**Who needs it and why**
- A firm rents out CNC lathes with automatic loaders. Hirers change often, set valves wrongly and run long shifts.
- It needs a pneumatic two-jaw pincer gripper for the loader's arm. Volume: 300 a year.

**What it must do**
- Hold a steel bar blank of 28 mm diameter, about 100 mm long and up to 0.5 kg, near its middle and parallel to the spindle.
- Keep hold while wet with coolant and accelerated at 5 m/s² in any direction.
- Leave at least 25 mm of the blank free toward the chuck. The grip must lead the gripper's body by at least 15 mm on that side.
- Carry the blank's centre at least 60 mm ahead of the fixed body.
- Open to at least 60 mm between the grips, and open or close in 0.2 s.

**Duty**
- Steel chips and coolant all day.
- At least 200,000 cycles between services.
- No damage if the valve's throttles are left wide open.
- Worn grips change on the machine without opening the drive.

**Room and mass**
- At most 270 mm long with fittings, and 150 mm high with the jaws open.
- At most 2.5 kg.

**Interfaces**
- Arm plate: 20 mm pilot bore, open behind; three M5 screws on a 54 mm circle; a step against flats 59 mm apart.
- Alternative side bracket: two M6 screws, 42 mm apart.
- Air: 6 mm tube, 6 bar rated, 7 bar at most. The jaws must still move both ways at 2 bar.
- The loader's valves keep pressure on during a power or air failure.
- Provision for an M8 x 1 proximity switch that sees an open jaw.

**Making**
- A small-lot machine shop without press tools or injection moulds. One fitter assembles with hand tools.

**Design reasoning**

## What a wet blank asks of the grip

The worst pull is along the bar, where only friction holds: 0.5 kg × (9.8 + 5) m/s² = 7.4 N. With coolant I assume a friction coefficient of 0.1, so the contacts need 74 N of normal force in total.

Each pad gets a 120° vee, which touches the bar along two lines and stops it drooping. The flanks' normals stand 30° off the closing direction, so each pad must press with 74 × cos 30° / 2 = 32 N.

## Swinging jaws and a pulling rod

| Choice | Taken | Alternative, and why it loses |
|---|---|---|
| Jaw motion | Two jaws swing on pivots | Parallel jaws: from the 23 mm between the closed pads to 60 mm, each slides at least 18.5 mm on ways that chips reach |
| Drive | One cross pin in two open slots | Two links: more pins and bearings in the same pocket |
| Closing force | Air both ways | A spring as strong as the closing air (570 N): at 2 bar the piston opens with only 0.2 × 1257 = 251 N |
| Bore | 40 mm | 32 mm with the same 16 mm rod: 326 N at the rod gives 32 N a pad, with no margin |
| Grips | Separate fingers | One piece with the jaw: a worn grip means opening the drive |

The pivots lie 21.5 mm either side of the axis. The jaws' arms point inward to a pin at the rod's end, so the rod opens them as it extends and closes them as it retracts. Closing therefore works on the smaller area: 0.6 × π/4 × (40² − 16²) = 633 N, or 570 N after 10% seal loss. That is 16% less than the other side would give, and I accept it to keep a single pin.

The bar's centre is 109.5 mm from the pivots. Each pad presses with 570 / 2 × 21.5 / 109.5 = 56 N, against the 32 N needed.

From parallel jaws the piston moves 5.9 mm out and 1.6 mm in. That turns each jaw atan(5.9 / 21.5) = 15.3° open and 4.3° shut. The pads sit square only on a 28 mm bar, the one asked for.

## Two arms on one pin

Each arm keeps 5.8 mm of the jaw's 12 mm width, so both overlap side by side on one 8 mm hardened pin. Turned over, the same jaw serves both sides.

The arms are 18 mm wide with a slot of 8.05 mm. A grip at 7 bar puts 739 / 2 = 370 N on each slot.

## Stops for a badly set valve

A hirer may open the valve's throttles fully. A fixed 1.2 mm throttle behind each port then limits the speed, and each end of the stroke lands on a polyurethane bumper that stands 1 mm proud.

I estimate that the hardest stroke still puts 1.9 kN on a slot and 590 MPa on its notch, against a yield of 750 MPa. That leaves little margin, and open throttles repeat it every cycle: the notch's fatigue life has to be worked out, then tested. So has the blow on a blank, which stops the jaws short of the bumper.

## Chips at the pocket's mouth

A 2 mm stainless cover closes the pocket, with a 14 mm wide window for each jaw. Behind it the jaw's body is 15.6 mm wide and overlaps the window by 0.8 mm a side. An arc about the pivot keeps the inner edge shut to a 0.7 mm slit, or 1.4 mm fully open.

Outside each jaw, though, the window gapes 13 mm while a blank is held, so coarse chips and coolant will enter until the cover gets a flap there. A 9 mm drain behind each jaw and a 3 mm weep hole let coolant and fine chips out.

## Pivots that tightening can't pinch

The pivot pin's journal seats on a floor in the far cheek, while its head stays 0.2 mm clear of its recess. Tightening therefore doesn't draw the cheeks together. Two flanged PTFE-lined bushes carry each jaw with 0.2 mm of side play. Only threadlocker secures the pin.

## Fingers that reach past the body

The body's flats lie 29.5 mm from the axis and the finger's nose reaches 48 mm, a lead of 18.5 mm. The seat runs from 12 to 48 mm, so a 100 mm blank centred on it leaves 32 mm free.

Each finger sits on two M5 screws with centring sleeves. At 7 bar a pad meets 73 N, 30 mm to the side. That tips the finger about the seat's edge, 6 mm from the screws, and loads the two screws with 73 × 36 / 6 = 440 N in all. Tightened to 6 N m, each clamps with some 6 kN.

## Pieces and processes at 300 a year

| Piece | Material | Process and what it asks |
|---|---|---|
| Housing | aluminium 7075-T6 | turned, milled, hard anodised; pocket corners of 5.2 mm radius |
| Cylinder | aluminium 6061-T6 | turned, milled, anodised; one cup, open in front |
| Piston | aluminium 6061-T6 | turned |
| Rod | steel C45 | turned, milled, ground, chromed |
| Stroke spacer | stainless steel 303 | turned |
| Bumper, 2 | TPU | turned, so no mould |
| Jaw, 2 | alloy steel 42CrMo4 | milled; slot hardened and ground |
| Upper and lower finger | alloy steel 42CrMo4 | investment cast; stock on the machined faces |
| Pivot pin, 2 | case-hardening steel 16MnCr5 | turned, hardened, ground; necks at the shoulders |
| Chip cover | stainless steel 304 | laser cut, flat |

Housing and cylinder hold about 250 cm³. In steel they would add some 1.3 kg and break the mass limit.

## Air and bought parts

The rear elbow sits on the axis, in the arm's open bore. Too wide to pass it, it is refitted from behind after mounting; for a spanner to reach its whole hexagon, the plate must be at most 7.8 mm thick, which the buyer has yet to confirm. It adds 27 mm of length, which the limit allows. The second elbow, on the flange, feeds the rod side through drillings. The one that opens into the bore is countersunk to 7.5 mm so that the front bumper can't shut it.

O-rings, rod wiper, guide band, bushes, drive pin, dowel, sleeves, grease nipple and screws are standard. There are no cables. The M8 x 1 switch hole opens into the pocket and needs a plug until it is used; the model has none yet.

## Assembly and service

1. Fit the rod seal, wiper, rod bush, dowel and spigot seal in the housing, then push the rod in from the front.
2. Put in each jaw with its bushes, and screw in its pivot pin.
3. Push the drive pin through the nipple's hole and lock it with its set screw. Fit the nipple and cover.
4. Fit spacer, piston and bumpers from behind, then the cylinder with three long screws.
5. Screw on the fingers and elbows, then test for leaks.

The fork gets grease through the nipple every 250,000 cycles. The drive pin can be pulled out through the same hole.

## Check against the brief

| Target | Verdict |
|---|---|
| 0.5 kg, wet, 5 m/s² | Met by calculation at 6 bar: friction holds 12.9 N against 7.4 N; coefficient to be tested |
| 25 mm free, 15 mm lead | Met: 32 and 18.5 mm |
| Blank 60 mm ahead of the body | Met: 69.8 mm from the cover's screw heads |
| 60 mm opening | Met: 70.8 mm at the fingers' narrowest place |
| 0.2 s | 7.5 mm at 50 mm/s takes 0.15 s; to be tested |
| 270 mm long, 150 mm high | Met: 237 mm and 130 mm with elbows |
| 2.5 kg | Met: about 2 kg, from the pieces' volumes |
| Moves at 2 bar | To be tested |
| 200,000 cycles, chips and coolant | 250,000 planned; flaps to be added, then tested |
| Throttles wide open | Not shown: notch's fatigue first, then a test |
| Grips changed on the machine | Met: two outside screws each |
| Arm, bracket, tube and switch | Met but for the plate's thickness: boss 20 mm, M5 circle 54 mm, flats 59 mm, M6 42 mm apart, elbows for 6 mm tube; an open jaw comes 4 mm nearer the switch |
| 300 a year | The shop needs no press tool or injection mould, but the fingers' wax patterns need a foundry's die or printing: buyer to agree |
| One fitter, hand tools | To be tried: bushes and dowel are pressed in |

One trade-off and one more open point remain. The grip depends on the loader's valves, since no spring backs it up. And when the jaws shut empty, the outer lips stop 4 mm apart, so a further 0.35 mm of bumper squeeze lets them meet. If a fast stroke can squeeze it that far, which is still to be calculated, the lips must be cut back.

design.py (build123d, millimetres) builds the pieces and their assembly, and ends with product, the parts list, where each made piece names the folder of its shop programs. Its other words: bodies: what moves as one, the first standing still; joins: how the copies of a body hold; joints: a tree, each at 0 in the pose drawn; flexible: thin and springy; stops: copies that meet at the end of a range; loops: pins that close a linkage; order: each copy with the way it comes from, and how far; show: about six seconds of the product at work; stands: false if it is held, hung or bolted down; mounted: what a wall, door or bench holds; along: threaded on before the wire is fixed; part_of: the larger machine; in_place: wound, tied or threaded where it sits; yearly: how many are made in a year; spec: the ratings, loads, sizes and flows of such a product; drives: what moves each axis; tools: tool points with their payload. Part 1 of 2:

FILE: design.py
"""Pneumatic two-jaw pincer gripper of a lathe loader.

Y runs along the cylinder toward the fingers, X along the pivots, Z joins the pivots.
"""
import math
from collections import namedtuple

from build123d import *


# ---------------------------------------------------------------- standard holes and screws
DRILL_POINT = 140
EDGE = 0.5                      # chamfer of turned edges and lead-ins
BREAK = 0.3                     # chamfer of small pieces
LEAD_L, LEAD_R = 1.5, 0.5       # lead-in that a seal passes
PRESS = 0.04                    # the wrapped bushes come this much over their H7 seats

Tapped = namedtuple("Tapped", "d pitch drill thread deep mouth")   # thread: its length; deep: to the drill's tip
Reamed = namedtuple("Reamed", "d drill length deep mouth")
CapScrew = namedtuple("CapScrew", "d length head_d key")           # ISO 4762: the head is d high
CYLINDER_SCREW = CapScrew(5, 50, 8.5, 4)
FINGER_SCREW = CapScrew(5, 16, 8.5, 4)
PISTON_SCREW = CapScrew(8, 20, 13, 6)
M3_CLEAR, M5_CLEAR, M5_CBORE = 3.4, 5.5, 9
PORT_D, PORT_PITCH, PORT_DRILL = 9.73, 0.907, 8.6   # Rp1/8 to ISO 7-1, which takes R1/8 fittings
PORT_THREAD = 10                            # the standard's 7.4 of full thread, and the tap's lead
PORT_DEEP = 13.5
THROTTLE_D = 1.2                            # a fixed throttle behind each port spares the bumpers and jaws, however the valve is set

# ---------------------------------------------------------------- cylinder
CYL_D, CYL_L, FLATS = 65, 45, 59
BOSS_D, BOSS_L, BOSS_BLEND = 20, 5, 1
BOLT_CIRCLE = 54
SCREW_ANGLES = (30, 150, 270)               # from +X toward +Z
MOUNT_ANGLES = (90, 210, 330)
CYL_CBORE_DEEP = 5.3
BORE, FLOOR = 40, 10
MOUNT_HOLE = Tapped(5, 0.8, 4.2, 10, 14, 5.6)                           # for the loader's arm, thread and depth
REAR_PORT = Tapped(PORT_D, PORT_PITCH, PORT_DRILL, PORT_THREAD, PORT_DEEP, 10.4)
DOWEL_D, DOWEL_L, DOWEL_ANGLE = 4, 12, 210  # ISO 2338, on the bolt circle; it clocks the housing to the cylinder
DOWEL_SLIP = Reamed(DOWEL_D + 0.02, 3.8, 7, 9, 4.8)                     # in the cylinder
DOWEL_PRESS = Reamed(DOWEL_D - 0.02, 3.8, 7, 9, 4.8)                    # in the housing

# ---------------------------------------------------------------- housing (Y from the flange's rear face)
FLANGE_D, FLANGE_T = 80, 15
RIM_RELIEF_W, RIM_RELIEF_D = 1, 79          # where the flange's rim meets the block
BLOCK_W, BLOCK_H, BLOCK_L = 38, 88, 54
FRONT = FLANGE_T + BLOCK_L
PIVOT_Y, PIVOT_Z, HEAD_RECESS_D = 33, 21.5, 34
PIVOT_D, HEAD_T = 12, 6
HEAD_RECESS_DEEP = HEAD_T + 0.2             # the head stays clear, so the pin can't draw the cheeks together
SPIGOT_D, SPIGOT_L = BORE - 0.05, 7
SPIGOT_GROOVE_D, SPIGOT_GROOVE_W, SPIGOT_GROOVE_Y = 36.8, 2.7, -3.3
ROD_BUSH_D, ROD_BUSH_L, ROD_BUSH_SEAT = 18, 10, 10.5                    # ISO 3547
GLAND_D = 16.3
ROD_GROOVE_D, ROD_GROOVE_W, ROD_GROOVE_Y = 20.3, 3.4, 7                 # more than a stroke behind the wiper's lip
WIPER_D, WIPER_W, WIPER_H, WIPER_LIP_D = 22, 3, 4.5, 15.6               # its heel, and its lip as moulded
WIPER_Y, WIPER_MOUTH_D = 10.8, 20           # rear wall of its groove, and the rim that keeps it in
FORK_BORE_D = 25
POCKET_W, POCKET_H, POCKET_R, POCKET_FLOOR = 16.2, 79, 5.2, 19.5
THRUST_BORE_D = 22                          # H7 in the near cheek, for the pivot pin's collar
PIVOT_SEAT_X = -10.3                        # floor of the plain bore in the far cheek, on which the journal seats
PIVOT_THREAD, PIVOT_PITCH = 8, 1
RIM_Y = FLANGE_T / 2                        # port and side holes
SIDE_HOLE_Z = 21
AIR_D, AIR_Z = 3, 15
AIR_MOUTH = 7.5                             # countersunk, so that the bumper can't shut it
RADIAL_AIR_DEEP, THROTTLE_DEEP = FLANGE_D / 2 - AIR_Z + 2, SPIGOT_L + RIM_Y
AXIAL_AIR_DEEP = THROTTLE_DEEP - 3.5        # the throttle joins it to the radial drilling
SWITCH_Y = 50
FLANGE_HOLE = Tapped(5, 0.8, 4.2, 12.5, 17, 5.4)
SIDE_HOLE = Tapped(6, 1, 5, 15, 19, 7)      # for a bracket on the flange's flat, thread and depth
FRONT_PORT = Tapped(PORT_D, PORT_PITCH, PORT_DRILL, PORT_THREAD, PORT_DEEP, 10.4)
SWITCH_HOLE = Tapped(8, 1, 7, 10, 14, 8.8)  # open
GREASE_HOLE = Tapped(10, 1, 9, 10, 14, 10.6)                            # in the far cheek; the drive pin goes in through it
NIPPLE_THREAD_L, NIPPLE_HEX, NIPPLE_HEX_H, NIPPLE_H = 5.5, 11, 3.5, 10.5    # DIN 71412 A
NIPPLE_NECK_D, NIPPLE_HEAD_D = 4.6, 6.5
DRAIN_D, DRAIN_Y, DRAIN_Z, DRAIN_DEEP = GREASE_HOLE.drill, 23.5, 34.5, 19    # through the far cheek, behind each jaw's back
WEEP_Y, WEEP_DEEP = 17, 9                   # drains the floor of the fork's bore

# ---------------------------------------------------------------- piston and rod
STROKE_IN, STROKE_OUT = 1.6, 5.9            # from parallel jaws to each stop
BUMPER_BORE, BUMPER_D, BUMPER_T = 28, 36, 3                             # one at each end of the piston
BUMPER_SEAT_D, BUMPER_SEAT_L = 28.4, 2      # the piston's boss and the spacer, on which they are stretched
BUMPER_FOOT_D, BUMPER_FOOT_T = 25.5, 1.1    # an inward rim, which lies behind the seat's lip and keeps the bumper on
BUMPER_NECK_D, BUMPER_NECK_W = 25, 1.2      # the groove for that rim
BUMPER_PROUD = BUMPER_T - BUMPER_SEAT_L
SPACER_L = BUMPER_SEAT_L
PISTON_D = 39.6
PISTON_L = CYL_L - SPIGOT_L - FLOOR - STROKE_IN - STROKE_OUT - SPACER_L - 2 * BUMPER_PROUD
SEAL_GROOVE_D, SEAL_GROOVE_W, SEAL_GROOVE_Y = 34.8, 4, 5.8
BAND_GROOVE_D, BAND_GROOVE_W, BAND_GROOVE_Y = 37, 5.2, 12.2
BAND_T, BAND_W, BAND_GAP = 1.48, 5, 2
PISTON_HOLE, PISTON_CBORE, PISTON_CBORE_DEEP = 8.5, 14, 8.5
PILOT_D, PILOT_DEEP = 12, 4
STUB_GROOVE_D, STUB_GROOVE_W = 14.4, 2
PISTON_Y = FLOOR + STROKE_IN + BUMPER_PROUD
ROD_SIZE = 16
ROD_D, STUB_D = ROD_SIZE - 0.06, PILOT_D - 0.04                         # before 0.01 a side of chrome
FORK_D, FORK_H, FORK_GAP = 24, 16, 12.5
FORK_BACK, FORK_ROOT, FORK_NOSE = -15.5, -12.5, 9                       # Y from the drive pin
ROD_SHOULDER = PISTON_Y + PISTON_L + SPACER_L - CYL_L - PIVOT_Y
STUB_GAP = 0.2                              # so that the piston screw clamps the spacer
ROD_END = ROD_SHOULDER - SPACER_L - PILOT_DEEP + STUB_GAP
ROD_HOLE = Tapped(8, 1.25, 6.8, 19, 24, 8.4)
DRIVE_PIN_D, DRIVE_PIN_L, DRIVE_PIN_HOLE, DRIVE_PIN_MOUTH = 8, 22, 8.02, 9.6
PULL_HOLE = Tapped(5, 0.8, 4.2, 8, 12, 5.4)                             # ISO 8735, in the drive pin's end
PIN_SCREW_X, PIN_SCREW_L = 9, 5             # ISO 4026, locks the drive pin
PIN_SCREW_HOLE = Tapped(3, 0.5, 2.5, 7, 9, 3.2)
RINGS = {"Piston seal": (34, 3), "Spigot seal": (36, 2), "Rod seal": (16, 2.5), "Stub seal": (12, 1.5)}   # bore and cord

# ---------------------------------------------------------------- jaw (Y and Z from its pivot)
JAW_W, JAW_L, JAW_SEAT, JAW_INNER, JAW_CHAMFER = 12, 71, 3, -8, 1
CROSS_HOLE_D, CROSS_HOLE_Y = 4.2, 65.5
HUB_R, JAW_BACK_ANGLE, JAW_FILLET = 13, 16, 4.5
BODY_W, BODY_R = 15.6, 35.5                 # inside the block the jaw fills the pocket's width, and ends 0.5 behind the cover
BELLY_ANGLE, BELLY_Y = 7, 13                # the body clears the fork
SHIELD_R, SHIELD_Z = 36.8, -18.3            # an arc about the pivot, which keeps the cover's window shut as the jaw swings
THROAT_Z = -4.8                             # clears the window's edge when the jaw is shut
ARM_W, ARM_T, ARM_L, ARM_R = 18, 5.8, 24.5, 1.5
SLOT_W, SLOT_RELIEF_D, SLOT_RELIEF_Z = DRIVE_PIN_D + 0.05, 8.6, -19
PIVOT_BUSH_D, PIVOT_BUSH_L, BUSH_FLANGE_D, BUSH_FLANGE_T = 14, 7, 20, 1     # ISO 3547, one from each side
SIDE_PLAY = 0.2
HUB_W = POCKET_W - SIDE_PLAY - 2 * BUSH_FLANGE_T                        # between the seats of the flanges
FLANGE_SEAT_D, BUSH_LEAD = 20.6, 1
FINGER_SCREWS_Y = (49, 59.5)
SLEEVE_SEAT = Reamed(7, 6.8, 1.6, 3.4, 7.6)                             # 7 H7, for a centring sleeve ZBH-7
SLEEVE_D, SLEEVE_BORE, SLEEVE_L = SLEEVE_SEAT.d - 0.01, 5.3, 3          # 7 h7
JAW_HOLE = Tapped(5, 0.8, 4.2, 13, 15.5, 5)                             # through

# ---------------------------------------------------------------- chip cover on the block's front
COVER_W, COVER_H, COVER_T, COVER_R = 35, 85, 2, 2
WINDOW_W, WINDOW_INNER, WINDOW_OUTER, WINDOW_R = JAW_W + 2, 11, 37.5, 1     # edges from the axis; the round corners lie beside the jaw
COVER_SCREWS = [(x, z) for x in (13.5, -13.5) for z in (35, -35)]
COVER_HOLE = Tapped(3, 0.5, 2.5, 8, 10.5, 3.4)
COVER_SCREW_L, BUTTON_D, BUTTON_H = 8, 5.7, 1.65                        # ISO 7380

# ---------------------------------------------------------------- pivot pin (Z from under its head)
HEAD_D, HEAD_SLOT_W = 33.4, 1.5
HEAD_SLOT_ANGLES = (34, -3)                 # wherever the thread comes tight
HEAD_SLOT_DEEP = 2
JOURNAL_D, PIN_L = PIVOT_D - 0.03, 31.9
JOURNAL_L = BLOCK_W / 2 - HEAD_T - PIVOT_SEAT_X
PIN_RELIEF_D, PIN_RELIEF_W, NECK_R = 6.6, 1.5, 0.6
THRUST_D = THRUST_BORE_D - 0.03             # the collar, on whose face the near bush bears
THRUST_L = BLOCK_W / 2 - HEAD_T - POCKET_W / 2

# ---------------------------------------------------------------- finger (Y and Z from the centre of the grip)
REACH = 109.5                               # pivot to the centre of the grip
SHANK_REAR, SHANK_BACK_REAR = -66.5, 38.5
SHANK_KNEE, SHANK_BACK_KNEE = -3.5, 36
SHANK_END, SHANK_BACK_END = 10, 26.5
SHANK_SEAT = PIVOT_Z + JAW_SEAT
STEP_GAP = 0.3                              # between the jaw's end and the finger's step
SHANK_STEP = JAW_L + STEP_GAP - REACH
HEEL_Z, LUG_Y, LIP_Z = 20, -20.5, 11.5
GRIP_D, GRIP_W, CONE_X = 60, 36, 20
NOSE_D, NOSE_W, NOSE_X, TAPER_X = 39, 20, 48, 28
HOLLOW_D, HOLLOW_X = 37, 6
SEAT_D, SEAT_X = 28, 12                     # the bar that parallel jaws grip, and where the seat begins
VEE_ANGLE, VEE_R = 120, 6                   # the seat touches every bar along two lines
VEE_APEX = SEAT_D / 2 / math.sin(math.radians(VEE_ANGLE / 2))
CAST_R, BLEND_R, CORNER_R = 0.8, 1.5, 2
FINGER_CLAMP = 7                            # under the screw heads

# ---------------------------------------------------------------- push-in elbow, 6 mm tube on R1/8 (Z from under its hexagon)
ELBOW_THREAD_L, ELBOW_PROUD, ELBOW_HEX, ELBOW_HEX_H = 8, 2.8, 12, 5
ELBOW_D, ELBOW_BEND_D, ELBOW_AXIS, ELBOW_SHOULDER, ELBOW_MOUTH = 12.5, 10, 17.5, 4.3, 15
ELBOW_RIB_T, ELBOW_RIB_R, ELBOW_GUSSET = 1.6, 6, 3
ELBOW_RING_T, COLLAR_D, COLLAR_T, COLLAR_END = 0.8, 12, 2.6, 19.3
TUBE_D, ELBOW_BORE, ELBOW_STEM_D, COLLAR_NECK_D = 6, 4, 8, 8
RING_SLEEVE_D, RING_SLEEVE_L, COLLAR_BARB, BARB_L = 10, 3, 0.4, 1
FRONT_SWIVEL, REAR_SWIVEL = 245, 146        # from +X

ON_END = (Align.CENTER, Align.CENTER, Align.MIN)
HANGING = (Align.CENTER, Align.CENTER, Align.MAX)


# ---------------------------------------------------------------- features
def on_circle(angles):
    """X and Z of holes on the bolt circle."""
    return [(BOLT_CIRCLE / 2 * math.cos(math.radians(a)), BOLT_CIRCLE / 2 * math.sin(math.radians(a))) for a in angles]


def facing(normal, *points):
    """Places for holes in a face that looks along normal."""
    return Locations(*[Plane(origin=p, z_dir=normal).location for p in points])


def outline(points, plane=Plane.XY):
    """A sketch of straight lines."""
    with BuildSketch(plane) as sketch:
        with BuildLine():
            Polyline(*points, close=True)
        make_face()
    return sketch.sketch


def groove(root_d, top_d, width, at):
    """Section of a ring groove about Y."""
    return outline([(root_d / 2, at - width / 2), (top_d / 2, at - width / 2), (top_d / 2, at + width / 2), (root_d / 2, at + width / 2)])


def point_length(d):
    return d / 2 / math.tan(math.radians(DRILL_POINT / 2))


def drilled(d, deep):
    """A drilled hole, down Z to the drill's tip."""
    with BuildPart() as hole:
        revolve(outline([(0, 0), (d / 2, 0), (d / 2, point_length(d) - deep), (0, -deep)], Plane.XZ), Axis.Z)
    return hole.part


def tapped(size):
    """A countersunk, drilled and tapped hole, down Z."""
    with BuildPart() as hole:
        add(drilled(size.drill, size.deep))
        Cylinder(size.d / 2, size.thread, align=HANGING)
        Cone(0, size.mouth / 2, size.mouth / 2, align=HANGING)
    return hole.part


def reamed(size):
    """A countersunk, drilled and reamed hole, down Z."""
    with BuildPart() as hole:
        add(drilled(size.drill, size.deep))
        add(seat(size.d, size.length, (size.mouth - size.d) / 2))
    return hole.part


def seat(d, deep, lead=BREAK):
    """A flat-bottomed seat with a lead-in, down Z."""
    with BuildPart() as hole:
        revolve(outline([(0, 0), (d / 2 + lead, 0), (d / 2, -lead), (d / 2, -deep), (0, -deep)], Plane.XZ), Axis.Z)
    return hole.part


def bush(bore, d, length, lead=BREAK):
    """A ring on Z with all four edges chamfered."""
    with BuildPart() as ring:
        with BuildSketch():
            Circle(d / 2)
            Circle(bore / 2, mode=Mode.SUBTRACT)
        extrude(amount=length)
        if lead:
            chamfer(ring.edges().filter_by(GeomType.CIRCLE), lead)
    return ring.part


# ---------------------------------------------------------------- made pieces
def cylinder_outside():
    """Radius and Y from the boss to the open end."""
    r, b = CYL_D / 2, BOSS_D / 2
    return [(b - EDGE, -BOSS_L), (b, EDGE - BOSS_L), (b, 0), (r - EDGE, 0), (r, EDGE), (r, CYL_L - BREAK), (r - BREAK, CYL_L)]


def cylinder_inside():
    """Radius and Y from the open end to the floor."""
    r = BORE / 2
    return [(r + LEAD_R, CYL_L), (r, CYL_L - LEAD_L), (r, FLOOR)]


def make_cylinder():
    with BuildPart() as cylinder:
        revolve(outline([(0, -BOSS_L), *cylinder_outside(), *cylinder_inside(), (0, FLOOR)]), Axis.Y)
        fillet(cylinder.edges().filter_by(GeomType.CIRCLE).filter_by_position(Axis.Y, 0, 0).sort_by(SortBy.RADIUS)[0], BOSS_BLEND)
        Box(FLATS, 3 * CYL_L, 2 * CYL_D, mode=Mode.INTERSECT)
        with facing((0, -1, 0), *[(x, 0, z) for x, z in on_circle(SCREW_ANGLES)]):
            CounterBoreHole(M5_CLEAR / 2, M5_CBORE / 2, CYL_CBORE_DEEP)
        with facing((0, -1, 0), *[(x, 0, z) for x, z in on_circle(MOUNT_ANGLES)]):
            add(tapped(MOUNT_HOLE), mode=Mode.SUBTRACT)
        with facing((0, -1, 0), (0, -BOSS_L, 0)):
            add(tapped(REAR_PORT), mode=Mode.SUBTRACT)
            Hole(THROTTLE_D / 2)
        with facing((0, 1, 0), *[(x, CYL_L, z) for x, z in on_circle([DOWEL_ANGLE])]):
            add(reamed(DOWEL_SLIP), mode=Mode.SUBTRACT)
    return cylinder.part


def housing_outside():
    """Radius and Y from the spigot to the block."""
    s, f = SPIGOT_D / 2, FLANGE_D / 2
    return [(s - LEAD_R, -SPIGOT_L), (s, LEAD_L - SPIGOT_L), (s, 0), (f - EDGE, 0), (f, EDGE), (f, FLANGE_T)]


def housing_inside():
    """Radius and Y from the spigot through the gland."""
    b, g, shoulder = ROD_BUSH_D / 2, GLAND_D / 2, ROD_BUSH_SEAT - SPIGOT_L
    return [(b + EDGE, -SPIGOT_L), (b, EDGE - SPIGOT_L), (b, shoulder), (g, shoulder), (g, FLANGE_T)]


def make_housing():
    sides = (1, -1)
    with BuildPart() as housing:
        # Flange with its spigot and gland
        revolve(outline([*housing_outside(), *housing_inside()[::-1]]), Axis.Y)
        revolve(groove(SPIGOT_GROOVE_D, BORE, SPIGOT_GROOVE_W, SPIGOT_GROOVE_Y), Axis.Y, mode=Mode.SUBTRACT)
        revolve(groove(RIM_RELIEF_D, BLOCK_H, RIM_RELIEF_W, FLANGE_T - RIM_RELIEF_W / 2), Axis.Y, mode=Mode.SUBTRACT)
        revolve(groove(ROD_SIZE, ROD_GROOVE_D, ROD_GROOVE_W, ROD_GROOVE_Y), Axis.Y, mode=Mode.SUBTRACT)
        revolve(groove(ROD_SIZE, WIPER_D, WIPER_W, WIPER_Y + WIPER_W / 2), Axis.Y, mode=Mode.SUBTRACT)
        revolve(groove(ROD_SIZE, WIPER_MOUTH_D, WIPER_W, FLANGE_T), Axis.Y, mode=Mode.SUBTRACT)
        Box(FLATS, 2 * FRONT, 2 * BLOCK_H, mode=Mode.INTERSECT)
        # Block with the pocket for jaws and fork
        with BuildSketch(Plane.XZ.offset(-FRONT)):
            Rectangle(BLOCK_W, BLOCK_H)
        extrude(amount=BLOCK_L)
        chamfer(housing.faces().sort_by(Axis.Y)[-1].edges(), EDGE)
        with BuildSketch(Plane.XZ.offset(-FRONT)):
            RectangleRounded(POCKET_W, POCKET_H, POCKET_R)
        extrude(amount=FRONT - POCKET_FLOOR, mode=Mode.SUBTRACT)
        with BuildSketch(Plane.XZ.offset(-FRONT)):
            Circle(FORK_BORE_D / 2)
        extrude(amount=BLOCK_L, mode=Mode.SUBTRACT)
        chamfer(housing.faces().sort_by(Axis.Y)[-1].inner_wires()[0].edges(), EDGE)
        # Pivot bores: head recess, collar's seat in the near cheek, journal's seat and thread in the far one
        with facing((1, 0, 0), *[(BLOCK_W / 2, PIVOT_Y, s * PIVOT_Z) for s in sides]):
            Cylinder(HEAD_RECESS_D / 2, HEAD_RECESS_DEEP, align=HANGING, mode=Mode.SUBTRACT)
            Cylinder(PIVOT_THREAD / 2, BLOCK_W, align=HANGING, mode=Mode.SUBTRACT)
        with facing((1, 0, 0), *[(BLOCK_W / 2 - HEAD_RECESS_DEEP, PIVOT_Y, s * PIVOT_Z) for s in sides]):
            add(seat(THRUST_BORE_D, HEAD_T), mode=Mode.SUBTRACT)
        with facing((1, 0, 0), *[(-POCKET_W / 2, PIVOT_Y, s * PIVOT_Z) for s in sides]):
            add(seat(PIVOT_D, -POCKET_W / 2 - PIVOT_SEAT_X), mode=Mode.SUBTRACT)
        # Screws and dowel for the cylinder, screws for the chip cover, and the holes for a bracket and a switch
        with facing((0, -1, 0), *[(x, 0, z) for x, z in on_circle(SCREW_ANGLES)]):
            add(tapped(FLANGE_HOLE), mode=Mode.SUBTRACT)
        with facing((0, -1, 0), *[(x, 0, z) for x, z in on_circle([DOWEL_ANGLE])]):
            add(reamed(DOWEL_PRESS), mode=Mode.SUBTRACT)
        with facing((0, 1, 0), *[(x, FRONT, z) for x, z in COVER_SCREWS]):
            add(tapped(COVER_HOLE), mode=Mode.SUBTRACT)
        with facing((1, 0, 0), *[(FLATS / 2, RIM_Y, s * SIDE_HOLE_Z) for s in sides]):
            add(tapped(SIDE_HOLE), mode=Mode.SUBTRACT)
        with facing((0, 0, 1), (0, SWITCH_Y, BLOCK_H / 2)):
            add(tapped(SWITCH_HOLE), mode=Mode.SUBTRACT)
        # Far cheek: grease nipple and drains
        with facing((-1, 0, 0), (-BLOCK_W / 2, PIVOT_Y, 0)):
            add(tapped(GREASE_HOLE), mode=Mode.SUBTRACT)
        with facing((-1, 0, 0), *[(-BLOCK_W / 2, DRAIN_Y, s * DRAIN_Z) for s in sides]):
            add(drilled(DRAIN_D, DRAIN_DEEP), mode=Mode.SUBTRACT)
        with facing((-1, 0, 0), (-BLOCK_W / 2, WEEP_Y, 0)):
            add(drilled(AIR_D, WEEP_DEEP), mode=Mode.SUBTRACT)
        # Closing air: port, radial drilling, throttle, and axial drilling to the rod side
        with facing((0, 0, 1), (0, RIM_Y, FLANGE_D / 2)):
            add(tapped(FRONT_PORT), mode=Mode.SUBTRACT)
            add(drilled(AIR_D, RADIAL_AIR_DEEP), mode=Mode.SUBTRACT)
        with facing((0, -1, 0), (0, -SPIGOT_L, AIR_Z)):
            add(drilled(AIR_D, AXIAL_AIR_DEEP), mode=Mode.SUBTRACT)
            add(drilled(THROTTLE_D, THROTTLE_DEEP), mode=Mode.SUBTRACT)
            Cone(0, AIR_MOUTH / 2, AIR_MOUTH / 2, align=HANGING, mode=Mode.SUBTRACT)
    return housing.part


def piston_outside():
    """Radius and Y from the bumper's boss to the rod side."""
    b, r = BUMPER_SEAT_D / 2, PISTON_D / 2
    return [(b - BREAK, 0), (b, BREAK), (b, BUMPER_SEAT_L), (r - BREAK, BUMPER_SEAT_L), (r, BUMPER_SEAT_L + BREAK), (r, PISTON_L - BREAK), (r - BREAK, PISTON_L)]


def make_piston():
    with BuildPart() as piston:
        revolve(outline([(0, 0), *piston_outside(), (0, PISTON_L)]), Axis.Y)
        revolve(groove(BUMPER_NECK_D, BUMPER_D, BUMPER_NECK_W, BUMPER_SEAT_L - BUMPER_NECK_W / 2), Axis.Y, mode=Mode.SUBTRACT)
        revolve(groove(SEAL_GROOVE_D, BORE, SEAL_GROOVE_W, SEAL_GROOVE_Y), Axis.Y, mode=Mode.SUBTRACT)
        revolve(groove(BAND_GROOVE_D, BORE, BAND_GROOVE_W, BAND_GROOVE_Y), Axis.Y, mode=Mode.SUBTRACT)
        with facing((0, -1, 0), (0, 0, 0)):
            Hole(PISTON_HOLE / 2)
            add(seat(PISTON_CBORE, PISTON_CBORE_DEEP), mode=Mode.SUBTRACT)
        with facing((0, 1, 0), (0, PISTON_L, 0)):
            Cylinder(PILOT_D / 2, PILOT_DEEP, align=HANGING, mode=Mode.SUBTRACT)
            add(seat(STUB_GROOVE_D, STUB_GROOVE_W), mode=Mode.SUBTRACT)
    return piston.part


def rod_outside():
    """Radius and Y from the stub to the fork."""
    s, r, f = STUB_D / 2, ROD_D / 2, FORK_D / 2
    return [(s - EDGE, ROD_END), (s, ROD_END + EDGE), (s, ROD_SHOULDER), (r - LEAD_R, ROD_SHOULDER), (r, ROD_SHOULDER + LEAD_L),
            (r, FORK_BACK), (f - EDGE, FORK_BACK), (f, FORK_BACK + EDGE), (f, FORK_NOSE - EDGE), (f - EDGE, FORK_NOSE)]


def make_rod():
    with BuildPart() as rod:
        revolve(outline([(0, ROD_END), *rod_outside(), (0, FORK_NOSE)]), Axis.Y)
        Box(2 * FORK_D, -3 * ROD_END, FORK_H, mode=Mode.INTERSECT)
        with BuildSketch(Plane.XZ.offset(-FORK_NOSE)):
            Rectangle(FORK_GAP, FORK_D)
        extrude(amount=FORK_NOSE - FORK_ROOT, mode=Mode.SUBTRACT)
        with facing((-1, 0, 0), (-FORK_D / 2, 0, 0)):
            Hole(DRIVE_PIN_HOLE / 2)
            Cone(0, DRIVE_PIN_MOUTH / 2, DRIVE_PIN_MOUTH / 2, align=HANGING, mode=Mode.SUBTRACT)
        with facing((0, 1, 0), (PIN_SCREW_X, FORK_NOSE, 0)):
            add(tapped(PIN_SCREW_HOLE), mode=Mode.SUBTRACT)
        with facing((0, -1, 0), (0, ROD_END, 0)):
            add(tapped(ROD_HOLE), mode=Mode.SUBTRACT)
    return rod.part


def make_chip_cover():
    """A sheet over the whole mouth of the pocket, with a window for each jaw."""
    middle = (WINDOW_INNER + WINDOW_OUTER) / 2
    with BuildPart() as cover:
        with BuildSketch():
            RectangleRounded(COVER_W, COVER_H, COVER_R)
            with Locations((0, middle), (0, -middle)):
                RectangleRounded(WINDOW_W, WINDOW_OUTER - WINDOW_INNER, WINDOW_R, mode=Mode.SUBTRACT)
            with Locations(*COVER_SCREWS):
                Circle(M3_CLEAR / 2, mode=Mode.SUBTRACT)
        extrude(amount=COVER_T)
    return cover.part


def make_stroke_spacer():
    """Shuts the stub seal in, spreads the rod's shoulder over the piston, and keeps the front bumper against it."""
    with BuildPart() as spacer:
        add(bush(PILOT_D, BUMPER_SEAT_D, SPACER_L))
        add(bush(BUMPER_NECK_D, BUMPER_D, BUMPER_NECK_W, 0), mode=Mode.SUBTRACT)
        chamfer(spacer.faces().sort_by(Axis.Z)[0].outer_wire().edges(), BREAK)
    return spacer.part


def make_bumper():
    """Polyurethane of 90 Shore A; its foot stands on Z = 0."""
    with BuildPart() as bumper:
        add(bush(BUMPER_BORE, BUMPER_D, BUMPER_T, 0))
        add(bush(BUMPER_FOOT_D, BUMPER_D, BUMPER_FOOT_T, 0))
    return bumper.part


def on_arc(radius, z):
    """The point at height z, ahead of the pivot, of a circle about it."""
    return math.sqrt(radius ** 2 - z ** 2), z


def hub_tangent(angle):
    """Where a line that runs forward and falls by angle leaves the top of the hub."""
    return HUB_R * math.sin(math.radians(angle)), HUB_R * math.cos(math.radians(angle))


def throat_centre():
    return on_arc(SHIELD_R + JAW_FILLET, THROAT_Z - JAW_FILLET)


def jaw_outline():
    """The jaw seen along its pivot: hub, sloping back, bar, throat, shield and drive arm."""
    crown, arm = hub_tangent(JAW_BACK_ANGLE), ARM_W / 2
    foot = crown[0] + (crown[1] - JAW_SEAT) / math.tan(math.radians(JAW_BACK_ANGLE))
    y, z = throat_centre()
    throat = (y + on_arc(JAW_FILLET, JAW_INNER - z)[0], JAW_INNER)
    shield = (on_arc(SHIELD_R, z * SHIELD_R / (SHIELD_R + JAW_FILLET)), on_arc(SHIELD_R, SHIELD_Z))
    root = (-arm, -on_arc(HUB_R, arm)[0])
    with BuildSketch() as sketch:
        with BuildLine():
            Polyline(crown, (foot, JAW_SEAT), (JAW_L, JAW_SEAT), (JAW_L, JAW_INNER + JAW_CHAMFER), (JAW_L - JAW_CHAMFER, JAW_INNER), throat)
            RadiusArc(throat, shield[0], -JAW_FILLET)
            RadiusArc(*shield, SHIELD_R)
            Polyline(shield[1], (arm, SHIELD_Z), (arm, -ARM_L), (-arm, -ARM_L), root)
            ThreePointArc(root, (-HUB_R, 0), crown)
        make_face()
        fillet(sketch.vertices().group_by(Axis.Y)[0], ARM_R)
        fillet([v for v in sketch.vertices() if abs(abs(v.X) - arm) < 0.01 and v.Y > SHIELD_Z - 0.01], JAW_FILLET)
    return sketch.sketch


def body_outline():
    """The part of the jaw that fills the pocket's width."""
    crown, (y, z) = hub_tangent(JAW_BACK_ANGLE), hub_tangent(BELLY_ANGLE)
    back, slope = on_arc(BODY_R, HUB_R)[0], math.radians(JAW_BACK_ANGLE)
    brow = (crown[0] + back * math.cos(slope), crown[1] - back * math.sin(slope))
    belly = (BELLY_Y, (BELLY_Y - y) * math.tan(math.radians(BELLY_ANGLE)) - z)
    with BuildSketch() as sketch:
        with BuildLine():
            Line(crown, brow)
            RadiusArc(brow, on_arc(BODY_R, SHIELD_Z), BODY_R)
            Polyline(on_arc(BODY_R, SHIELD_Z), (BELLY_Y, SHIELD_Z), belly, (y, -z))
            ThreePointArc((y, -z), (-HUB_R, 0), crown)
        make_face()
        fillet(sketch.vertices().sort_by_distance((*belly, 0))[0], JAW_FILLET)
    return sketch.sketch


def make_jaw():
    with BuildPart() as jaw:
        with BuildSketch(Plane.YZ):
            add(jaw_outline())
        extrude(amount=JAW_W / 2, both=True)
        # The arm keeps one half of the width, so that both jaws overlap on the drive pin
        with Locations((JAW_W / 2 - ARM_T, BELLY_Y, 0)):
            Box(JAW_W, BELLY_Y + HUB_R, 2 * ARM_L, align=Align.MAX, mode=Mode.SUBTRACT)
        with BuildSketch(Plane.YZ):
            add(body_outline())
        extrude(amount=BODY_W / 2, both=True)
        with Locations((0, 0, SLOT_RELIEF_Z)):
            Box(2 * JAW_W, SLOT_W, ARM_L, align=HANGING, mode=Mode.SUBTRACT)
        with facing((-1, 0, 0), (-JAW_W / 2, 0, SLOT_RELIEF_Z)):
            Hole(SLOT_RELIEF_D / 2)
        for side in (1, -1):
            with facing((side, 0, 0), (side * HUB_W / 2, 0, 0)):
                Cylinder(FLANGE_SEAT_D / 2, BUSH_FLANGE_T, align=ON_END, mode=Mode.SUBTRACT)
                add(seat(PIVOT_BUSH_D, HUB_W / 2, BUSH_LEAD), mode=Mode.SUBTRACT)
        with facing((-1, 0, 0), (-JAW_W / 2, CROSS_HOLE_Y, (JAW_SEAT + JAW_INNER) / 2)):
            Hole(CROSS_HOLE_D / 2)
        with facing((0, 0, 1), *[(0, y, JAW_SEAT) for y in FINGER_SCREWS_Y]):
            add(tapped(JAW_HOLE), mode=Mode.SUBTRACT)
            add(reamed(SLEEVE_SEAT), mode=Mode.SUBTRACT)
    return jaw.part


def finger_hollow(stock=0):
    """The hollow of the grip: round relief, cone, and the vee of the gripping seat."""
    taper, apex = (HOLLOW_D - SEAT_D) / 2 / (SEAT_X - HOLLOW_X), VEE_APEX * (1 - 2 * stock / SEAT_D)
    half, end = (apex - LIP_Z + 1) * math.tan(math.radians(VEE_ANGLE / 2)), LIP_Z - 1
    with BuildPart() as hollow:
        revolve(outline([(-JAW_W, 0), (-JAW_W, HOLLOW_D / 2), (HOLLOW_X, HOLLOW_D / 2), (HOLLOW_X + (HOLLOW_D / 2 - end) / taper, end), (NOSE_X, 0)]), Axis.X)
        with BuildSketch(Plane.YZ) as vee:
            add(outline([(-half, end), (half, end), (0, apex)]))
            fillet(vee.vertices().sort_by(Axis.Y)[-1], VEE_R)
        extrude(amount=NOSE_X + JAW_W)
    return hollow.part


def finger_casting(stock=0):
    """The upper finger as cast, with stock on the faces that are machined."""
    side, rim = JAW_W / 2, GRIP_D / 2
    with BuildPart() as grip:
        revolve(outline([(-side, 0), (-side, rim), (CONE_X, rim), (NOSE_X, NOSE_D / 2), (NOSE_X, 0)]), Axis.X)
        plan = [(-side, GRIP_W / 2), (TAPER_X, GRIP_W / 2), (NOSE_X, NOSE_W / 2)]
        extrude(outline(plan + [(x, -y) for x, y in plan[::-1]], Plane.XY.offset(LIP_Z)), amount=rim, dir=(0, 0, 1), mode=Mode.INTERSECT)
        outer = [e for e in grip.edges() if e.center().Z > LIP_Z + 1]
        flanks = [e for e in outer if abs(e.center().Y) > NOSE_W / 2 and e.bounding_box().size.X > 1]
        fillet(flanks + [e for e in outer if e.center().X > NOSE_X - 0.01], CAST_R)
    with BuildPart() as finger:
        with BuildSketch(Plane.YZ) as shank:
            add(outline([(SHANK_REAR, SHANK_SEAT - stock), (SHANK_STEP - stock, SHANK_SEAT - stock), (SHANK_STEP - stock, HEEL_Z), (LUG_Y, HEEL_Z), (LUG_Y, LIP_Z),
                         (SHANK_END, LIP_Z), (SHANK_END, SHANK_BACK_END), (SHANK_KNEE, SHANK_BACK_KNEE), (SHANK_REAR, SHANK_BACK_REAR)]))
            fillet([v for v in shank.vertices() if v.Y > rim or (abs(v.X - LUG_Y) < 0.01 and v.Y > LIP_Z + 1)], CORNER_R)
        extrude(amount=side, both=True)
        fillet([e for e in finger.edges() if e.bounding_box().size.X < 0.01 and e.center().Z > rim], CAST_R)
        add(grip.part)
        fillet([e for e in finger.edges(Select.NEW) if e.center().X > 0.01 - side and e.center().Z > LIP_Z + 1], BLEND_R)
        add(finger_hollow(stock), mode=Mode.SUBTRACT)
    return finger.part


def make_upper_finger():
    with BuildPart() as finger:
        add(finger_casting())
        with facing((0, 0, -1), *[(0, y - REACH, SHANK_SEAT) for y in FINGER_SCREWS_Y]):
            Hole(M5_CLEAR / 2)
            add(reamed(SLEEVE_SEAT), mode=Mode.SUBTRACT)
        with Locations(*[(0, y - REACH, SHANK_SEAT + FINGER_CLAMP) for y in FINGER_SCREWS_Y]):
            Cylinder(M5_CBORE / 2, JAW_W, align=ON_END, mode=Mode.SUBTRACT)
    return finger.part


def make_lower_finger():
    with BuildPart() as finger:
        add(mirror(make_upper_finger(), Plane.XY, mode=Mode.PRIVATE))
    return finger.part


def pin_outside(stock=0):
    """Radius and Z from the threaded end to the top of the head, with stock on the ground diameters."""
    t, j, c, h = PIVOT_THREAD / 2, JOURNAL_D / 2 + stock, THRUST_D / 2 + stock, HEAD_D / 2
    return [(PIN_RELIEF_D / 2, -PIN_L), (t, t - PIN_RELIEF_D / 2 - PIN_L), (t, -JOURNAL_L), (j - BREAK, -JOURNAL_L), (j, BREAK - JOURNAL_L),
            (j, -THRUST_L), (c - BREAK, -THRUST_L), (c, BREAK - THRUST_L), (c, 0), (h - BREAK, 0), (h, BREAK), (h, HEAD_T - BREAK), (h - BREAK, HEAD_T)]


def make_pivot_pin():
    with BuildPart() as pin:
        revolve(outline([(0, -PIN_L), *pin_outside(), (0, HEAD_T)], Plane.XZ), Axis.Z)
        with Locations((0, 0, -JOURNAL_L - PIN_RELIEF_W)):
            add(bush(PIN_RELIEF_D, PIVOT_D, PIN_RELIEF_W, 0), mode=Mode.SUBTRACT)
        with BuildSketch(Plane.XZ):
            with Locations((JOURNAL_D / 2, -THRUST_L - NECK_R), (THRUST_D / 2, -NECK_R)):
                Circle(NECK_R)
        revolve(axis=Axis.Z, mode=Mode.SUBTRACT)
        with Locations((0, 0, HEAD_T)):
            Box(2 * HEAD_D, HEAD_SLOT_W, HEAD_SLOT_DEEP, align=HANGING, mode=Mode.SUBTRACT)
    return pin.part


# ---------------------------------------------------------------- bought pieces
def make_cap_screw(size):
    with BuildPart() as screw:
        Cylinder(size.head_d / 2, size.d, align=ON_END)
        chamfer(screw.edges().sort_by(Axis.Z)[-1], 0.08 * size.d)
        Cylinder(size.d / 2, size.length, align=HANGING)
        chamfer(screw.edges().sort_by(Axis.Z)[0], 0.6)
        with BuildSketch(Plane.XY.offset(size.d)):
            RegularPolygon(size.key / 2, 6, major_radius=False)
        extrude(amount=-0.55 * size.d, mode=Mode.SUBTRACT)
    return screw.part


def make_cover_screw():
    with BuildPart() as screw:
        Cylinder(BUTTON_D / 2, BUTTON_H, align=ON_END)
        fillet(screw.edges().sort_by(Axis.Z)[-1], 0.85 * BUTTON_H)
        Cylinder(COVER_HOLE.d / 2, COVER_SCREW_L, align=HANGING)
        chamfer(screw.edges().sort_by(Axis.Z)[0], BREAK)
        with BuildSketch(Plane.XY.offset(BUTTON_H)):
            RegularPolygon(1, 6, major_radius=False)
        extrude(amount=-1.1, mode=Mode.SUBTRACT)
    return screw.part


def make_pin_screw():
    d = PIN_SCREW_HOLE.d
    with BuildPart() as screw:
        Cylinder(d / 2, PIN_SCREW_L, align=HANGING)
        chamfer(screw.edges().sort_by(Axis.Z)[0], BREAK)
        with BuildSketch():
            RegularPolygon(d / 4, 6, major_radius=False)
        extrude(amount=-2, mode=Mode.SUBTRACT)
    return screw.part


def make_grease_nipple():
    with BuildPart() as nipple:
        Cylinder(GREASE_HOLE.d / 2, NIPPLE_THREAD_L, align=HANGING)
        chamfer(nipple.edges().sort_by(Axis.Z)[0], EDGE)
        with BuildSketch():
            RegularPolygon(NIPPLE_HEX / 2, 6, major_radius=False)
        extrude(amount=NIPPLE_HEX_H)
        Cylinder(NIPPLE_NECK_D / 2, NIPPLE_H - 1, align=ON_END)
        with Locations((0, 0, NIPPLE_H)):
            Cylinder(NIPPLE_HEAD_D / 2, NIPPLE_HEAD_D / 2, align=HANGING)
        fillet(nipple.edges().sort_by(Axis.Z)[-1], 2)
    return nipple.part


def make_rod_wiper():
    """Its heel snaps into the gland's groove; its lip points along Z."""
    bore, heel, neck, lip = GLAND_D / 2 + EDGE, WIPER_D / 2, WIPER_MOUTH_D / 2 - BREAK, WIPER_LIP_D / 2
    with BuildPart() as wiper:
        revolve(outline([(bore, 0), (heel, 0), (heel, WIPER_W), (neck, WIPER_W), (lip + EDGE, WIPER_H), (lip, WIPER_H), (bore, WIPER_W / 2)], Plane.XZ), Axis.Z)
    return wiper.part


def make_rod_bush():
    return bush(ROD_SIZE, ROD_BUSH_D + PRESS, ROD_BUSH_L)


def make_pivot_bush():
    """Its flange stands on Z = 0."""
    with BuildPart() as flanged:
        Cylinder((PIVOT_BUSH_D + PRESS) / 2, PIVOT_BUSH_L - BUSH_FLANGE_T, align=HANGING)
        chamfer(flanged.edges().sort_by(Axis.Z)[0], BREAK)
        Cylinder(BUSH_FLANGE_D / 2, BUSH_FLANGE_T, align=ON_END)
        with Locations((0, 0, BUSH_FLANGE_T)):
            add(seat(PIVOT_D, PIVOT_BUSH_L, BUSH_LEAD), mode=Mode.SUBTRACT)
    return flanged.part


def make_o_ring(bore, cord):
    with BuildPart() as ring:
        Torus((bore + cord) / 2, cord / 2)
    return ring.part


def make_guide_band():
    with BuildPart() as band:
        add(bush(BAND_GROOVE_D, BAND_GROOVE_D + 2 * BAND_T, BAND_W, 0))
        Box(BORE, BAND_GAP, 3 * BAND_W, align=(Align.MIN, Align.CENTER, Align.CENTER), mode=Mode.SUBTRACT)
    return band.part


def make_drive_pin():
    with BuildPart() as pin:
        Cylinder(DRIVE_PIN_D / 2, DRIVE_PIN_L)
        chamfer(pin.edges().filter_by(GeomType.CIRCLE), EDGE)
        with facing((0, 0, -1), (0, 0, -DRIVE_PIN_L / 2)):
            add(tapped(PULL_HOLE), mode=Mode.SUBTRACT)
    return pin.part


def make_dowel():
    with BuildPart() as dowel:
        Cylinder(DOWEL_D / 2, DOWEL_L, align=ON_END)
        chamfer(dowel.edges().filter_by(GeomType.CIRCLE), 0.4)
    return dowel.part


def make_centring_sleeve():
    return bush(SLEEVE_BORE, SLEEVE_D, SLEEVE_L, 0.1)


def make_elbow_base():
    corner = ELBOW_HEX / math.sqrt(3)
    with BuildPart() as base:
        with BuildSketch():
            RegularPolygon(corner, 6)
        extrude(amount=ELBOW_HEX_H)
        revolve(outline([(0, 0), (ELBOW_HEX / 2, 0), (corner + 0.1, EDGE), (corner + 0.1, ELBOW_HEX_H - EDGE), (ELBOW_HEX / 2, ELBOW_HEX_H), (0, ELBOW_HEX_H)], Plane.XZ),
                Axis.Z, mode=Mode.INTERSECT)
        Cylinder(PORT_D / 2, ELBOW_THREAD_L, align=HANGING)
        chamfer(base.edges().sort_by(Axis.Z)[0], EDGE)
        Cylinder(ELBOW_STEM_D / 2, ELBOW_AXIS - ELBOW_D / 2, align=ON_END)
        Hole(ELBOW_BORE / 2)
    return base.part


def make_elbow_body():
    """The swivelling body; its tube socket points along X."""
    tube = Plane.YZ.shift_origin((0, 0, ELBOW_AXIS))
    with BuildPart() as body:
        with Locations((0, 0, ELBOW_HEX_H)):
            Cylinder(ELBOW_D / 2, ELBOW_AXIS - ELBOW_SHOULDER - ELBOW_HEX_H, align=ON_END)
        with Locations(tube.offset(ELBOW_SHOULDER)):
            Cylinder(ELBOW_D / 2, ELBOW_MOUTH - ELBOW_SHOULDER, align=ON_END)
        # Bend, with a rib round its outside and a gusset inside
        with BuildSketch(Plane.XZ):
            with Locations((0, ELBOW_AXIS)):
                Circle(ELBOW_RIB_R)
            with Locations((-ELBOW_RIB_R, ELBOW_AXIS)):
                Rectangle(2 * ELBOW_RIB_R, ELBOW_D / 2, align=(Align.MIN, Align.MAX))
            with Locations((0, ELBOW_AXIS + ELBOW_RIB_R)):
                Rectangle(ELBOW_D / 2, 2 * ELBOW_RIB_R, align=(Align.MIN, Align.MAX))
            with Locations((ELBOW_RIB_R, ELBOW_AXIS - ELBOW_RIB_R)):
                Rectangle(ELBOW_GUSSET, ELBOW_GUSSET, rotation=45)
        extrude(amount=ELBOW_RIB_T / 2, both=True)
        for d, mode in ((ELBOW_BEND_D, Mode.ADD), (ELBOW_BORE, Mode.SUBTRACT)):
            with BuildPart(mode=mode):
                with Locations((0, 0, ELBOW_AXIS)):
                    Cylinder(d / 2, ELBOW_AXIS - ELBOW_HEX_H, align=HANGING)
                    Sphere(d / 2 + 0.05)
                with Locations(tube):
                    Cylinder(d / 2, ELBOW_MOUTH, align=ON_END)
        with Locations((0, 0, ELBOW_HEX_H)):
            Cylinder(ELBOW_STEM_D / 2, ELBOW_AXIS - ELBOW_D / 2 - ELBOW_HEX_H, align=ON_END, mode=Mode.SUBTRACT)
        with Locations(tube.offset(ELBOW_MOUTH)):
            Cylinder(TUBE_D / 2, ELBOW_MOUTH - ELBOW_SHOULDER, align=HANGING, mode=Mode.SUBTRACT)
            Cylinder(RING_SLEEVE_D / 2, RING_SLEEVE_L + 3 * BARB_L, align=HANGING, mode=Mode.SUBTRACT)
    return body.part


def make_elbow_ring():
    with BuildPart() as ring:
        Cylinder(COLLAR_D / 2, ELBOW_RING_T, align=ON_END)
        Cylinder(RING_SLEEVE_D / 2, RING_SLEEVE_L, align=HANGING)
        Hole(COLLAR_NECK_D / 2)
    return ring.part


def make_elbow_collar():
    neck = COLLAR_END - ELBOW_MOUTH + RING_SLEEVE_L
    with BuildPart() as collar:
        Cylinder(COLLAR_D / 2, COLLAR_T, align=HANGING)
        fillet(collar.edges().sort_by(Axis.Z)[-1], CAST_R)
        Cylinder(COLLAR_NECK_D / 2, neck, align=HANGING)
        with Locations((0, 0, -neck)):
            Cone(COLLAR_NECK_D / 2, COLLAR_NECK_D / 2 + COLLAR_BARB, BARB_L, align=HANGING)
        Hole(TUBE_D / 2)
    return collar.part


# ---------------------------------------------------------------- places
AXIS_Z = BLOCK_H / 2
PIN_Y = CYL_L + PIVOT_Y
OPEN = math.degrees(math.atan(STROKE_OUT / PIVOT_Z))
SHUT = math.degrees(math.atan(STROKE_IN / PIVOT_Z))
TO_FRONT, TO_REAR, TO_SIDE, TO_FAR = Rot(-90, 0, 0), Rot(90, 0, 0), Rot(0, 90, 0), Rot(0, -90, 0)   # where a piece's Z then points


def on_axis(y):
    return Pos(0, y, AXIS_Z)

ports = [on_axis(-BOSS_L - ELBOW_PROUD) * TO_REAR, on_axis(CYL_L + RIM_Y) * Pos(0, 0, FLANGE_D / 2 + ELBOW_PROUD)]     # opening, closing
swivels = [port * Rot(0, 0, angle) for port, angle in zip(ports, (REAR_SWIVEL, FRONT_SWIVEL))]
mouths = [swivel * Pos(0, 0, ELBOW_AXIS) * TO_SIDE for swivel in swivels]

if __name__ == "__main__":
    halves = [on_axis(0), on_axis(0) * Rot(0, 180, 0)]      # upper, lower
    pivots = [half * Pos(0, PIN_Y, PIVOT_Z) for half in halves]
    screws = [pivot * Pos(0, y, JAW_SEAT) for pivot in pivots for y in FINGER_SCREWS_Y]
    heads = [on_axis(PIN_Y) * Pos(BLOCK_W / 2 - HEAD_T, 0, z) * Rot(angle, 0, 0) * TO_SIDE for z, angle in zip((PIVOT_Z, -PIVOT_Z), HEAD_SLOT_ANGLES)]
    jaw, pivot_pin, pivot_bush, bumper, sleeve = make_jaw(), make_pivot_pin(), make_pivot_bush(), make_bumper(), make_centring_sleeve()
    cylinder_screw, finger_screw, cover_screw = make_cap_screw(CYLINDER_SCREW), make_cap_screw(FINGER_SCREW), make_cover_screw()
    dowel_x, dowel_z = on_circle([DOWEL_ANGLE])[0]
    base, body, ring, collar = make_elbow_base(), make_elbow_body(), make_elbow_ring(), make_elbow_collar()

    assembly = Compound(children=[
        on_axis(CYL_L) * make_housing(),  # Housing-1
        on_axis(0) * make_cylinder(),  # Cylinder-1
        *[on_axis(CYL_CBORE_DEEP) * Pos(x, 0, z) * TO_REAR * cylinder_screw for x, z in on_circle(SCREW_ANGLES)],  # Cylinder screw
        on_axis(CYL_L - DOWEL_L / 2) * Pos(dowel_x, 0, dowel_z) * TO_FRONT * make_dowel(),  # Dowel-1
        on_axis(CYL_L + SPIGOT_GROOVE_Y) * TO_FRONT * make_o_ring(*RINGS["Spigot seal"]),  # Spigot seal-1
        on_axis(CYL_L - SPIGOT_L + ROD_BUSH_SEAT) * TO_REAR * make_rod_bush(),  # Rod bush-1
        on_axis(CYL_L + ROD_GROOVE_Y) * TO_FRONT * make_o_ring(*RINGS["Rod seal"]),  # Rod seal-1
        on_axis(CYL_L + WIPER_Y) * TO_FRONT * make_rod_wiper(),  # Rod wiper-1
        on_axis(PISTON_Y) * make_piston(),  # Piston-1
        on_axis(PISTON_Y + SEAL_GROOVE_Y) * TO_FRONT * make_o_ring(*RINGS["Piston seal"]),  # Piston seal-1
        on_axis(PISTON_Y + BAND_GROOVE_Y - BAND_W / 2) * TO_FRONT * make_guide_band(),  # Guide band-1
        on_axis(PISTON_Y + PISTON_L - STUB_GROOVE_W / 2) * TO_FRONT * make_o_ring(*RINGS["Stub seal"]),  # Stub seal-1
        on_axis(PISTON_Y + PISTON_L) * TO_FRONT * make_stroke_spacer(),  # Stroke spacer-1
        *[on_axis(PISTON_Y + y) * way * bumper for y, way in ((BUMPER_SEAT_L, TO_REAR), (PISTON_L, TO_FRONT))],  # Bumper
        on_axis(PISTON_Y + PISTON_CBORE_DEEP) * TO_REAR * make_cap_screw(PISTON_SCREW),  # Piston screw-1
        on_axis(PIN_Y) * make_rod(),  # Rod-1
        on_axis(PIN_Y) * TO_SIDE * make_drive_pin(),  # Drive pin-1
        on_axis(PIN_Y + DRIVE_PIN_D / 2 + PIN_SCREW_L) * Pos(PIN_SCREW_X, 0, 0) * TO_FRONT * make_pin_screw(),  # Pin screw-1
        on_axis(PIN_Y) * Pos(-BLOCK_W / 2, 0, 0) * TO_FAR * make_grease_nipple(),  # Grease nipple-1
        *[pivot * jaw for pivot in pivots],  # Jaw
        *[pivot * way * Pos(0, 0, HUB_W / 2) * pivot_bush for pivot in pivots for way in (TO_SIDE, TO_FAR)],  # Pivot bush
        *[head * pivot_pin for head in heads],  # Pivot pin
        on_axis(CYL_L + FRONT) * TO_FRONT * make_chip_cover(),  # Chip cover-1
        *[on_axis(CYL_L + FRONT + COVER_T) * Pos(x, 0, z) * TO_FRONT * cover_screw for x, z in COVER_SCREWS],  # Cover screw
        on_axis(PIN_Y + REACH) * make_upper_finger(),  # Upper finger-1
        on_axis(PIN_Y + REACH) * make_lower_finger(),  # Lower finger-1
        *[place * Pos(0, 0, -SLEEVE_SEAT.length) * sleeve for place in screws],  # Centring sleeve
        *[place * Pos(0, 0, FINGER_CLAMP) * finger_screw for place in screws],  # Finger screw
        *[port * base for port in ports],  # Elbow base
        *[swivel * body for swivel in swivels],  # Elbow body
        *[mouth * Pos(0, 0, ELBOW_MOUTH) * ring for mouth in mouths],  # Elbow ring
        *[mouth * Pos(0, 0, COLLAR_END) * collar for mouth in mouths],  # Elbow collar
    ])


def copies(name, *numbers):
    return [f"{name}-{n}" for n in numbers]


def thread(d, pitch, start, end, male=False):
    return {"male": male, "d": d, "pitch": pitch, "from": start, "to": end}


def jaw_steps(n):
    """Jaw n takes its bushes, goes into the pocket, and is pinned."""
    out = 1 if n == 1 else -1
    return [{"group": f"jaw {n}", "steps": [
                {"put": [f"Jaw-{n}"]},
                {"put": [f"Pivot bush-{2 * n - 1}"], "from": [out, 0, 0], "travel": 10},
                {"put": [f"Pivot bush-{2 * n}"], "from": [-out, 0, 0], "travel": 10}]},
            {"put": [f"@jaw {n}"], "from": AHEAD, "travel": 90},
            {"put": [f"Pivot pin-{n}"], "from": SIDE, "travel": 55}]


def elbow(n):
    return [f"Elbow {part}-{n}" for part in ("base", "body", "ring", "collar")]


ELBOW = "push-in elbow fitting, 6 mm tube, R1/8 with thread sealant, 10 bar"
BAR, MOST_BAR, SEAL_LOSS = 6, 7, 0.1
CLOSING_N = BAR / 10 * math.pi / 4 * (BORE ** 2 - ROD_SIZE ** 2)
RATED_N = round(CLOSING_N * (1 - SEAL_LOSS))
GRIP_N = round(CLOSING_N * MOST_BAR / BAR / 2 * PIVOT_Z / REACH)        # the most that a finger meets: top pressure, no friction
INLETS = [list((mouth * Pos(0, 0, ELBOW_MOUTH)).position) for mouth in mouths]
UP, DOWN, AHEAD, BEHIND, SIDE, FAR = [0, 0, 1], [0, 0, -1], [0, 1, 0], [0, -1, 0], [1, 0, 0], [-1, 0, 0]

# Supply: filtered air at 6 bar (2 to 7) from the lathe's detented 5/2 valve, whose exhaust throttles set the speed; there are no electrics on the gripper.
# The gripper's own fixed throttles limit the speed when the valve's are open, and on the first stroke after venting.
# That valve keeps the grip through a power cut, and a pressure-holding valve on the loader's arm keeps it when the supply fails or is dumped.
# The payload is rated at 6 bar; 2 bar only moves the jaws.
# The rear elbow opens the jaws (680 N at the rod after the seals' friction), the flange elbow closes them (570 N, some 55 N at each grip).
# The arm's plate takes the boss and the three M5 holes, and is clocked by the cylinder's flats. Or a bracket takes the flange's flat and its two M6 holes.
# Lubrication: the bushes are lined with PTFE. Bore, rod, seals and wiper get pneumatic grease for life. Fork, drive pin and slots are packed
# with lithium EP grease NLGI 2, and get two strokes of it through the nipple every 250 000 cycles.
product = {
    "name": "Pneumatic two-jaw pincer gripper",
    "yearly": 300,
    "part_of": "CNC lathe loader",
    "stands": False,
    "mounted": ["Cylinder-1"],
    "pieces": {
        "Housing": {"folder": "housing", "material": "aluminium 7075-T6", "finish": "#857251 hard anodised aluminium",
                    "threads": [thread(PIVOT_THREAD, PIVOT_PITCH, [PIVOT_SEAT_X, PIVOT_Y, z], [-BLOCK_W / 2, PIVOT_Y, z]) for z in (PIVOT_Z, -PIVOT_Z)]},
        "Cylinder": {"folder": "cylinder", "material": "aluminium 6061-T6", "finish": "#dfe2d0 anodised aluminium"},
        "Piston": {"folder": "piston", "material": "aluminium 6061-T6", "finish": "aluminium"},
        "Rod": {"folder": "rod", "material": "steel C45", "finish": "hard chrome"},
        "Stroke spacer": {"folder": "stroke_spacer", "material": "stainless steel 303", "finish": "stainless steel"},
        "Bumper": {"folder": "bumper", "material": "TPU", "finish": "#c9a23a plastic"},
        "Chip cover": {"folder": "chip_cover", "material": "stainless steel 304", "finish": "stainless steel"},
        # Bar and castings of 42CrMo4 come quenched and tempered to 30 HRC, which the material's name leaves out
        "Jaw": {"folder": "jaw", "material": "alloy steel 42CrMo4", "finish": "blackened steel"},
        "Upper finger": {"folder": "upper_finger", "material": "alloy steel 42CrMo4", "finish": "#8f8d80 phosphated steel"},
        "Lower finger": {"folder": "lower_finger", "material": "alloy steel 42CrMo4", "finish": "#8f8d80 phosphated steel"},
        "Pivot pin": {"folder": "pivot_pin", "material": "case-hardening steel 16MnCr5", "finish": "#6c6e6d phosphated steel",
                      "threads": [thread(PIVOT_THREAD, PIVOT_PITCH, [0, 0, -JOURNAL_L - PIN_RELIEF_W], [0, 0, -PIN_L], male=True)]},
        "Cylinder screw": {"bought": "ISO4762 M5x50", "finish": "blackened steel"},
        "Finger screw": {"bought": "ISO4762 M5x16", "finish": "blackened steel"},
        "Piston screw": {"bought": "ISO4762 M8x20", "finish": "blackened steel"},
        "Cover screw": {"bought": "ISO7380 M3x8", "finish": "blackened steel"},
        "Pin screw": {"bought": "ISO4026 M3x5", "finish": "blackened steel"},
        "Dowel": {"bought": "ISO2338 4x12", "finish": "steel"},
        "Drive pin": {"bought": "hardened pull dowel ISO 8735 8x22", "material": "bearing steel 100Cr6", "finish": "steel"},
        "Grease nipple": {"bought": "grease nipple DIN 71412 A M10x1", "material": "steel", "finish": "zinc steel",
                          "threads": [thread(GREASE_HOLE.d, GREASE_HOLE.pitch, [0, 0, 0], [0, 0, -NIPPLE_THREAD_L], male=True)]},
        "Rod bush": {"bought": "wrapped bush ISO 3547 16x18x10, bronze lined with PTFE", "material": "phosphor bronze", "finish": "bronze"},
        "Pivot bush": {"bought": "wrapped flanged bush ISO 3547 12x14x20x7, bronze lined with PTFE", "material": "phosphor bronze", "finish": "bronze"},
        "Rod wiper": {"bought": "snap-in rod wiper 16x22x3/4.5", "material": "rubber NBR", "finish": "black rubber"},
        "Centring sleeve": {"bought": "centring sleeve ZBH-7", "material": "stainless steel 304", "finish": "steel"},
        "Guide band": {"bought": "split piston guide ring 40x37x5, filled PTFE", "material": "PTFE", "finish": "brown plastic", "flexible": True},
        # The rings are drawn round, as bought; fitted, their cords are squeezed 13 to 20%
        **{name: {"bought": f"ORING {bore}x{cord}", "material": "rubber NBR", "finish": "black rubber"} for name, (bore, cord) in RINGS.items()},
        "Elbow base": {"bought": ELBOW, "material": "brass", "finish": "brass",
                       "threads": [thread(PORT_D, PORT_PITCH, [0, 0, 0], [0, 0, -ELBOW_THREAD_L], male=True)]},
        "Elbow body": {"bought": ELBOW, "material": "PBT", "finish": "#2b2d31 plastic"},
        "Elbow ring": {"bought": ELBOW, "material": "brass", "finish": "brass"},
        "Elbow collar": {"bought": ELBOW, "material": "acetal (POM)", "finish": "#2b2d31 plastic"},
    },
    "bodies": {
        "frame": ["Housing-1", "Cylinder-1"],
        "piston": [*[f"{name}-1" for name in ("Piston", "Piston seal", "Guide band", "Stub seal", "Stroke spacer", "Piston screw", "Rod", "Drive pin", "Pin screw")],
                   *copies("Bumper", 1, 2)],
        "upper jaw": ["Jaw-1", "Upper finger-1", *copies("Pivot bush", 1, 2), *copies("Centring sleeve", 1, 2), *copies("Finger screw", 1, 2)],
        "lower jaw": ["Jaw-2", "Lower finger-1", *copies("Pivot bush", 3, 4), *copies("Centring sleeve", 3, 4), *copies("Finger screw", 3, 4)],
    },
    # Tightening in N m: piston screw 8, pivot pins 8, finger screws 6, cylinder screws 4, grease nipple 4, cover screws 1, pin screw 0.6.
    "joins": [["Rod bush-1", "Housing-1", "press"], ["Dowel-1", "Housing-1", "press"], ["Bumper-1", "Piston-1", "press"], ["Bumper-2", "Stroke spacer-1", "press"],
              *[[f"Pivot bush-{n}", f"Jaw-{(n + 1) // 2}", "press"] for n in (1, 2, 3, 4)],
              *[[f"Elbow ring-{n}", f"Elbow {part}-{n}", how] for n in (1, 2) for part, how in (("body", "press"), ("collar", "snap"))]],
    "joints": [
        {"name": "stroke", "type": "slide", "on": "frame", "moves": "piston", "at": [0, PIN_Y, AXIS_Z], "axis": AHEAD, "range": [-STROKE_IN, STROKE_OUT]},
        {"name": "upper pivot", "type": "hinge", "on": "frame", "moves": "upper jaw", "at": [0, PIN_Y, AXIS_Z + PIVOT_Z], "axis": SIDE, "range": [-SHUT, OPEN]},
        {"name": "lower pivot", "type": "hinge", "on": "frame", "moves": "lower jaw", "at": [0, PIN_Y, AXIS_Z - PIVOT_Z], "axis": FAR, "range": [-SHUT, OPEN]},
    ],
    "loops": [{"type": "slot", "between": [body, "piston"], "at": [0, PIN_Y, AXIS_Z], "axis": SIDE, "along": UP} for body in ("upper jaw", "lower jaw")],
    "stops": [{"joint": "stroke", "at": -STROKE_IN, "between": ["Bumper-1", "Cylinder-1"]},
              {"joint": "stroke", "at": STROKE_OUT, "between": ["Bumper-2", "Housing-1"]}],
    "drives": [{"joint": "stroke", "by": ["Cylinder-1", "Piston-1"], "rated": RATED_N, "peak": round(RATED_N * MOST_BAR / BAR), "speed": 50}],
    "tools": [{"on": "Lower finger-1", "at": [(SEAT_X + NOSE_X) / 2, PIN_Y + REACH, AXIS_Z], "payload_kg": 0.5}],
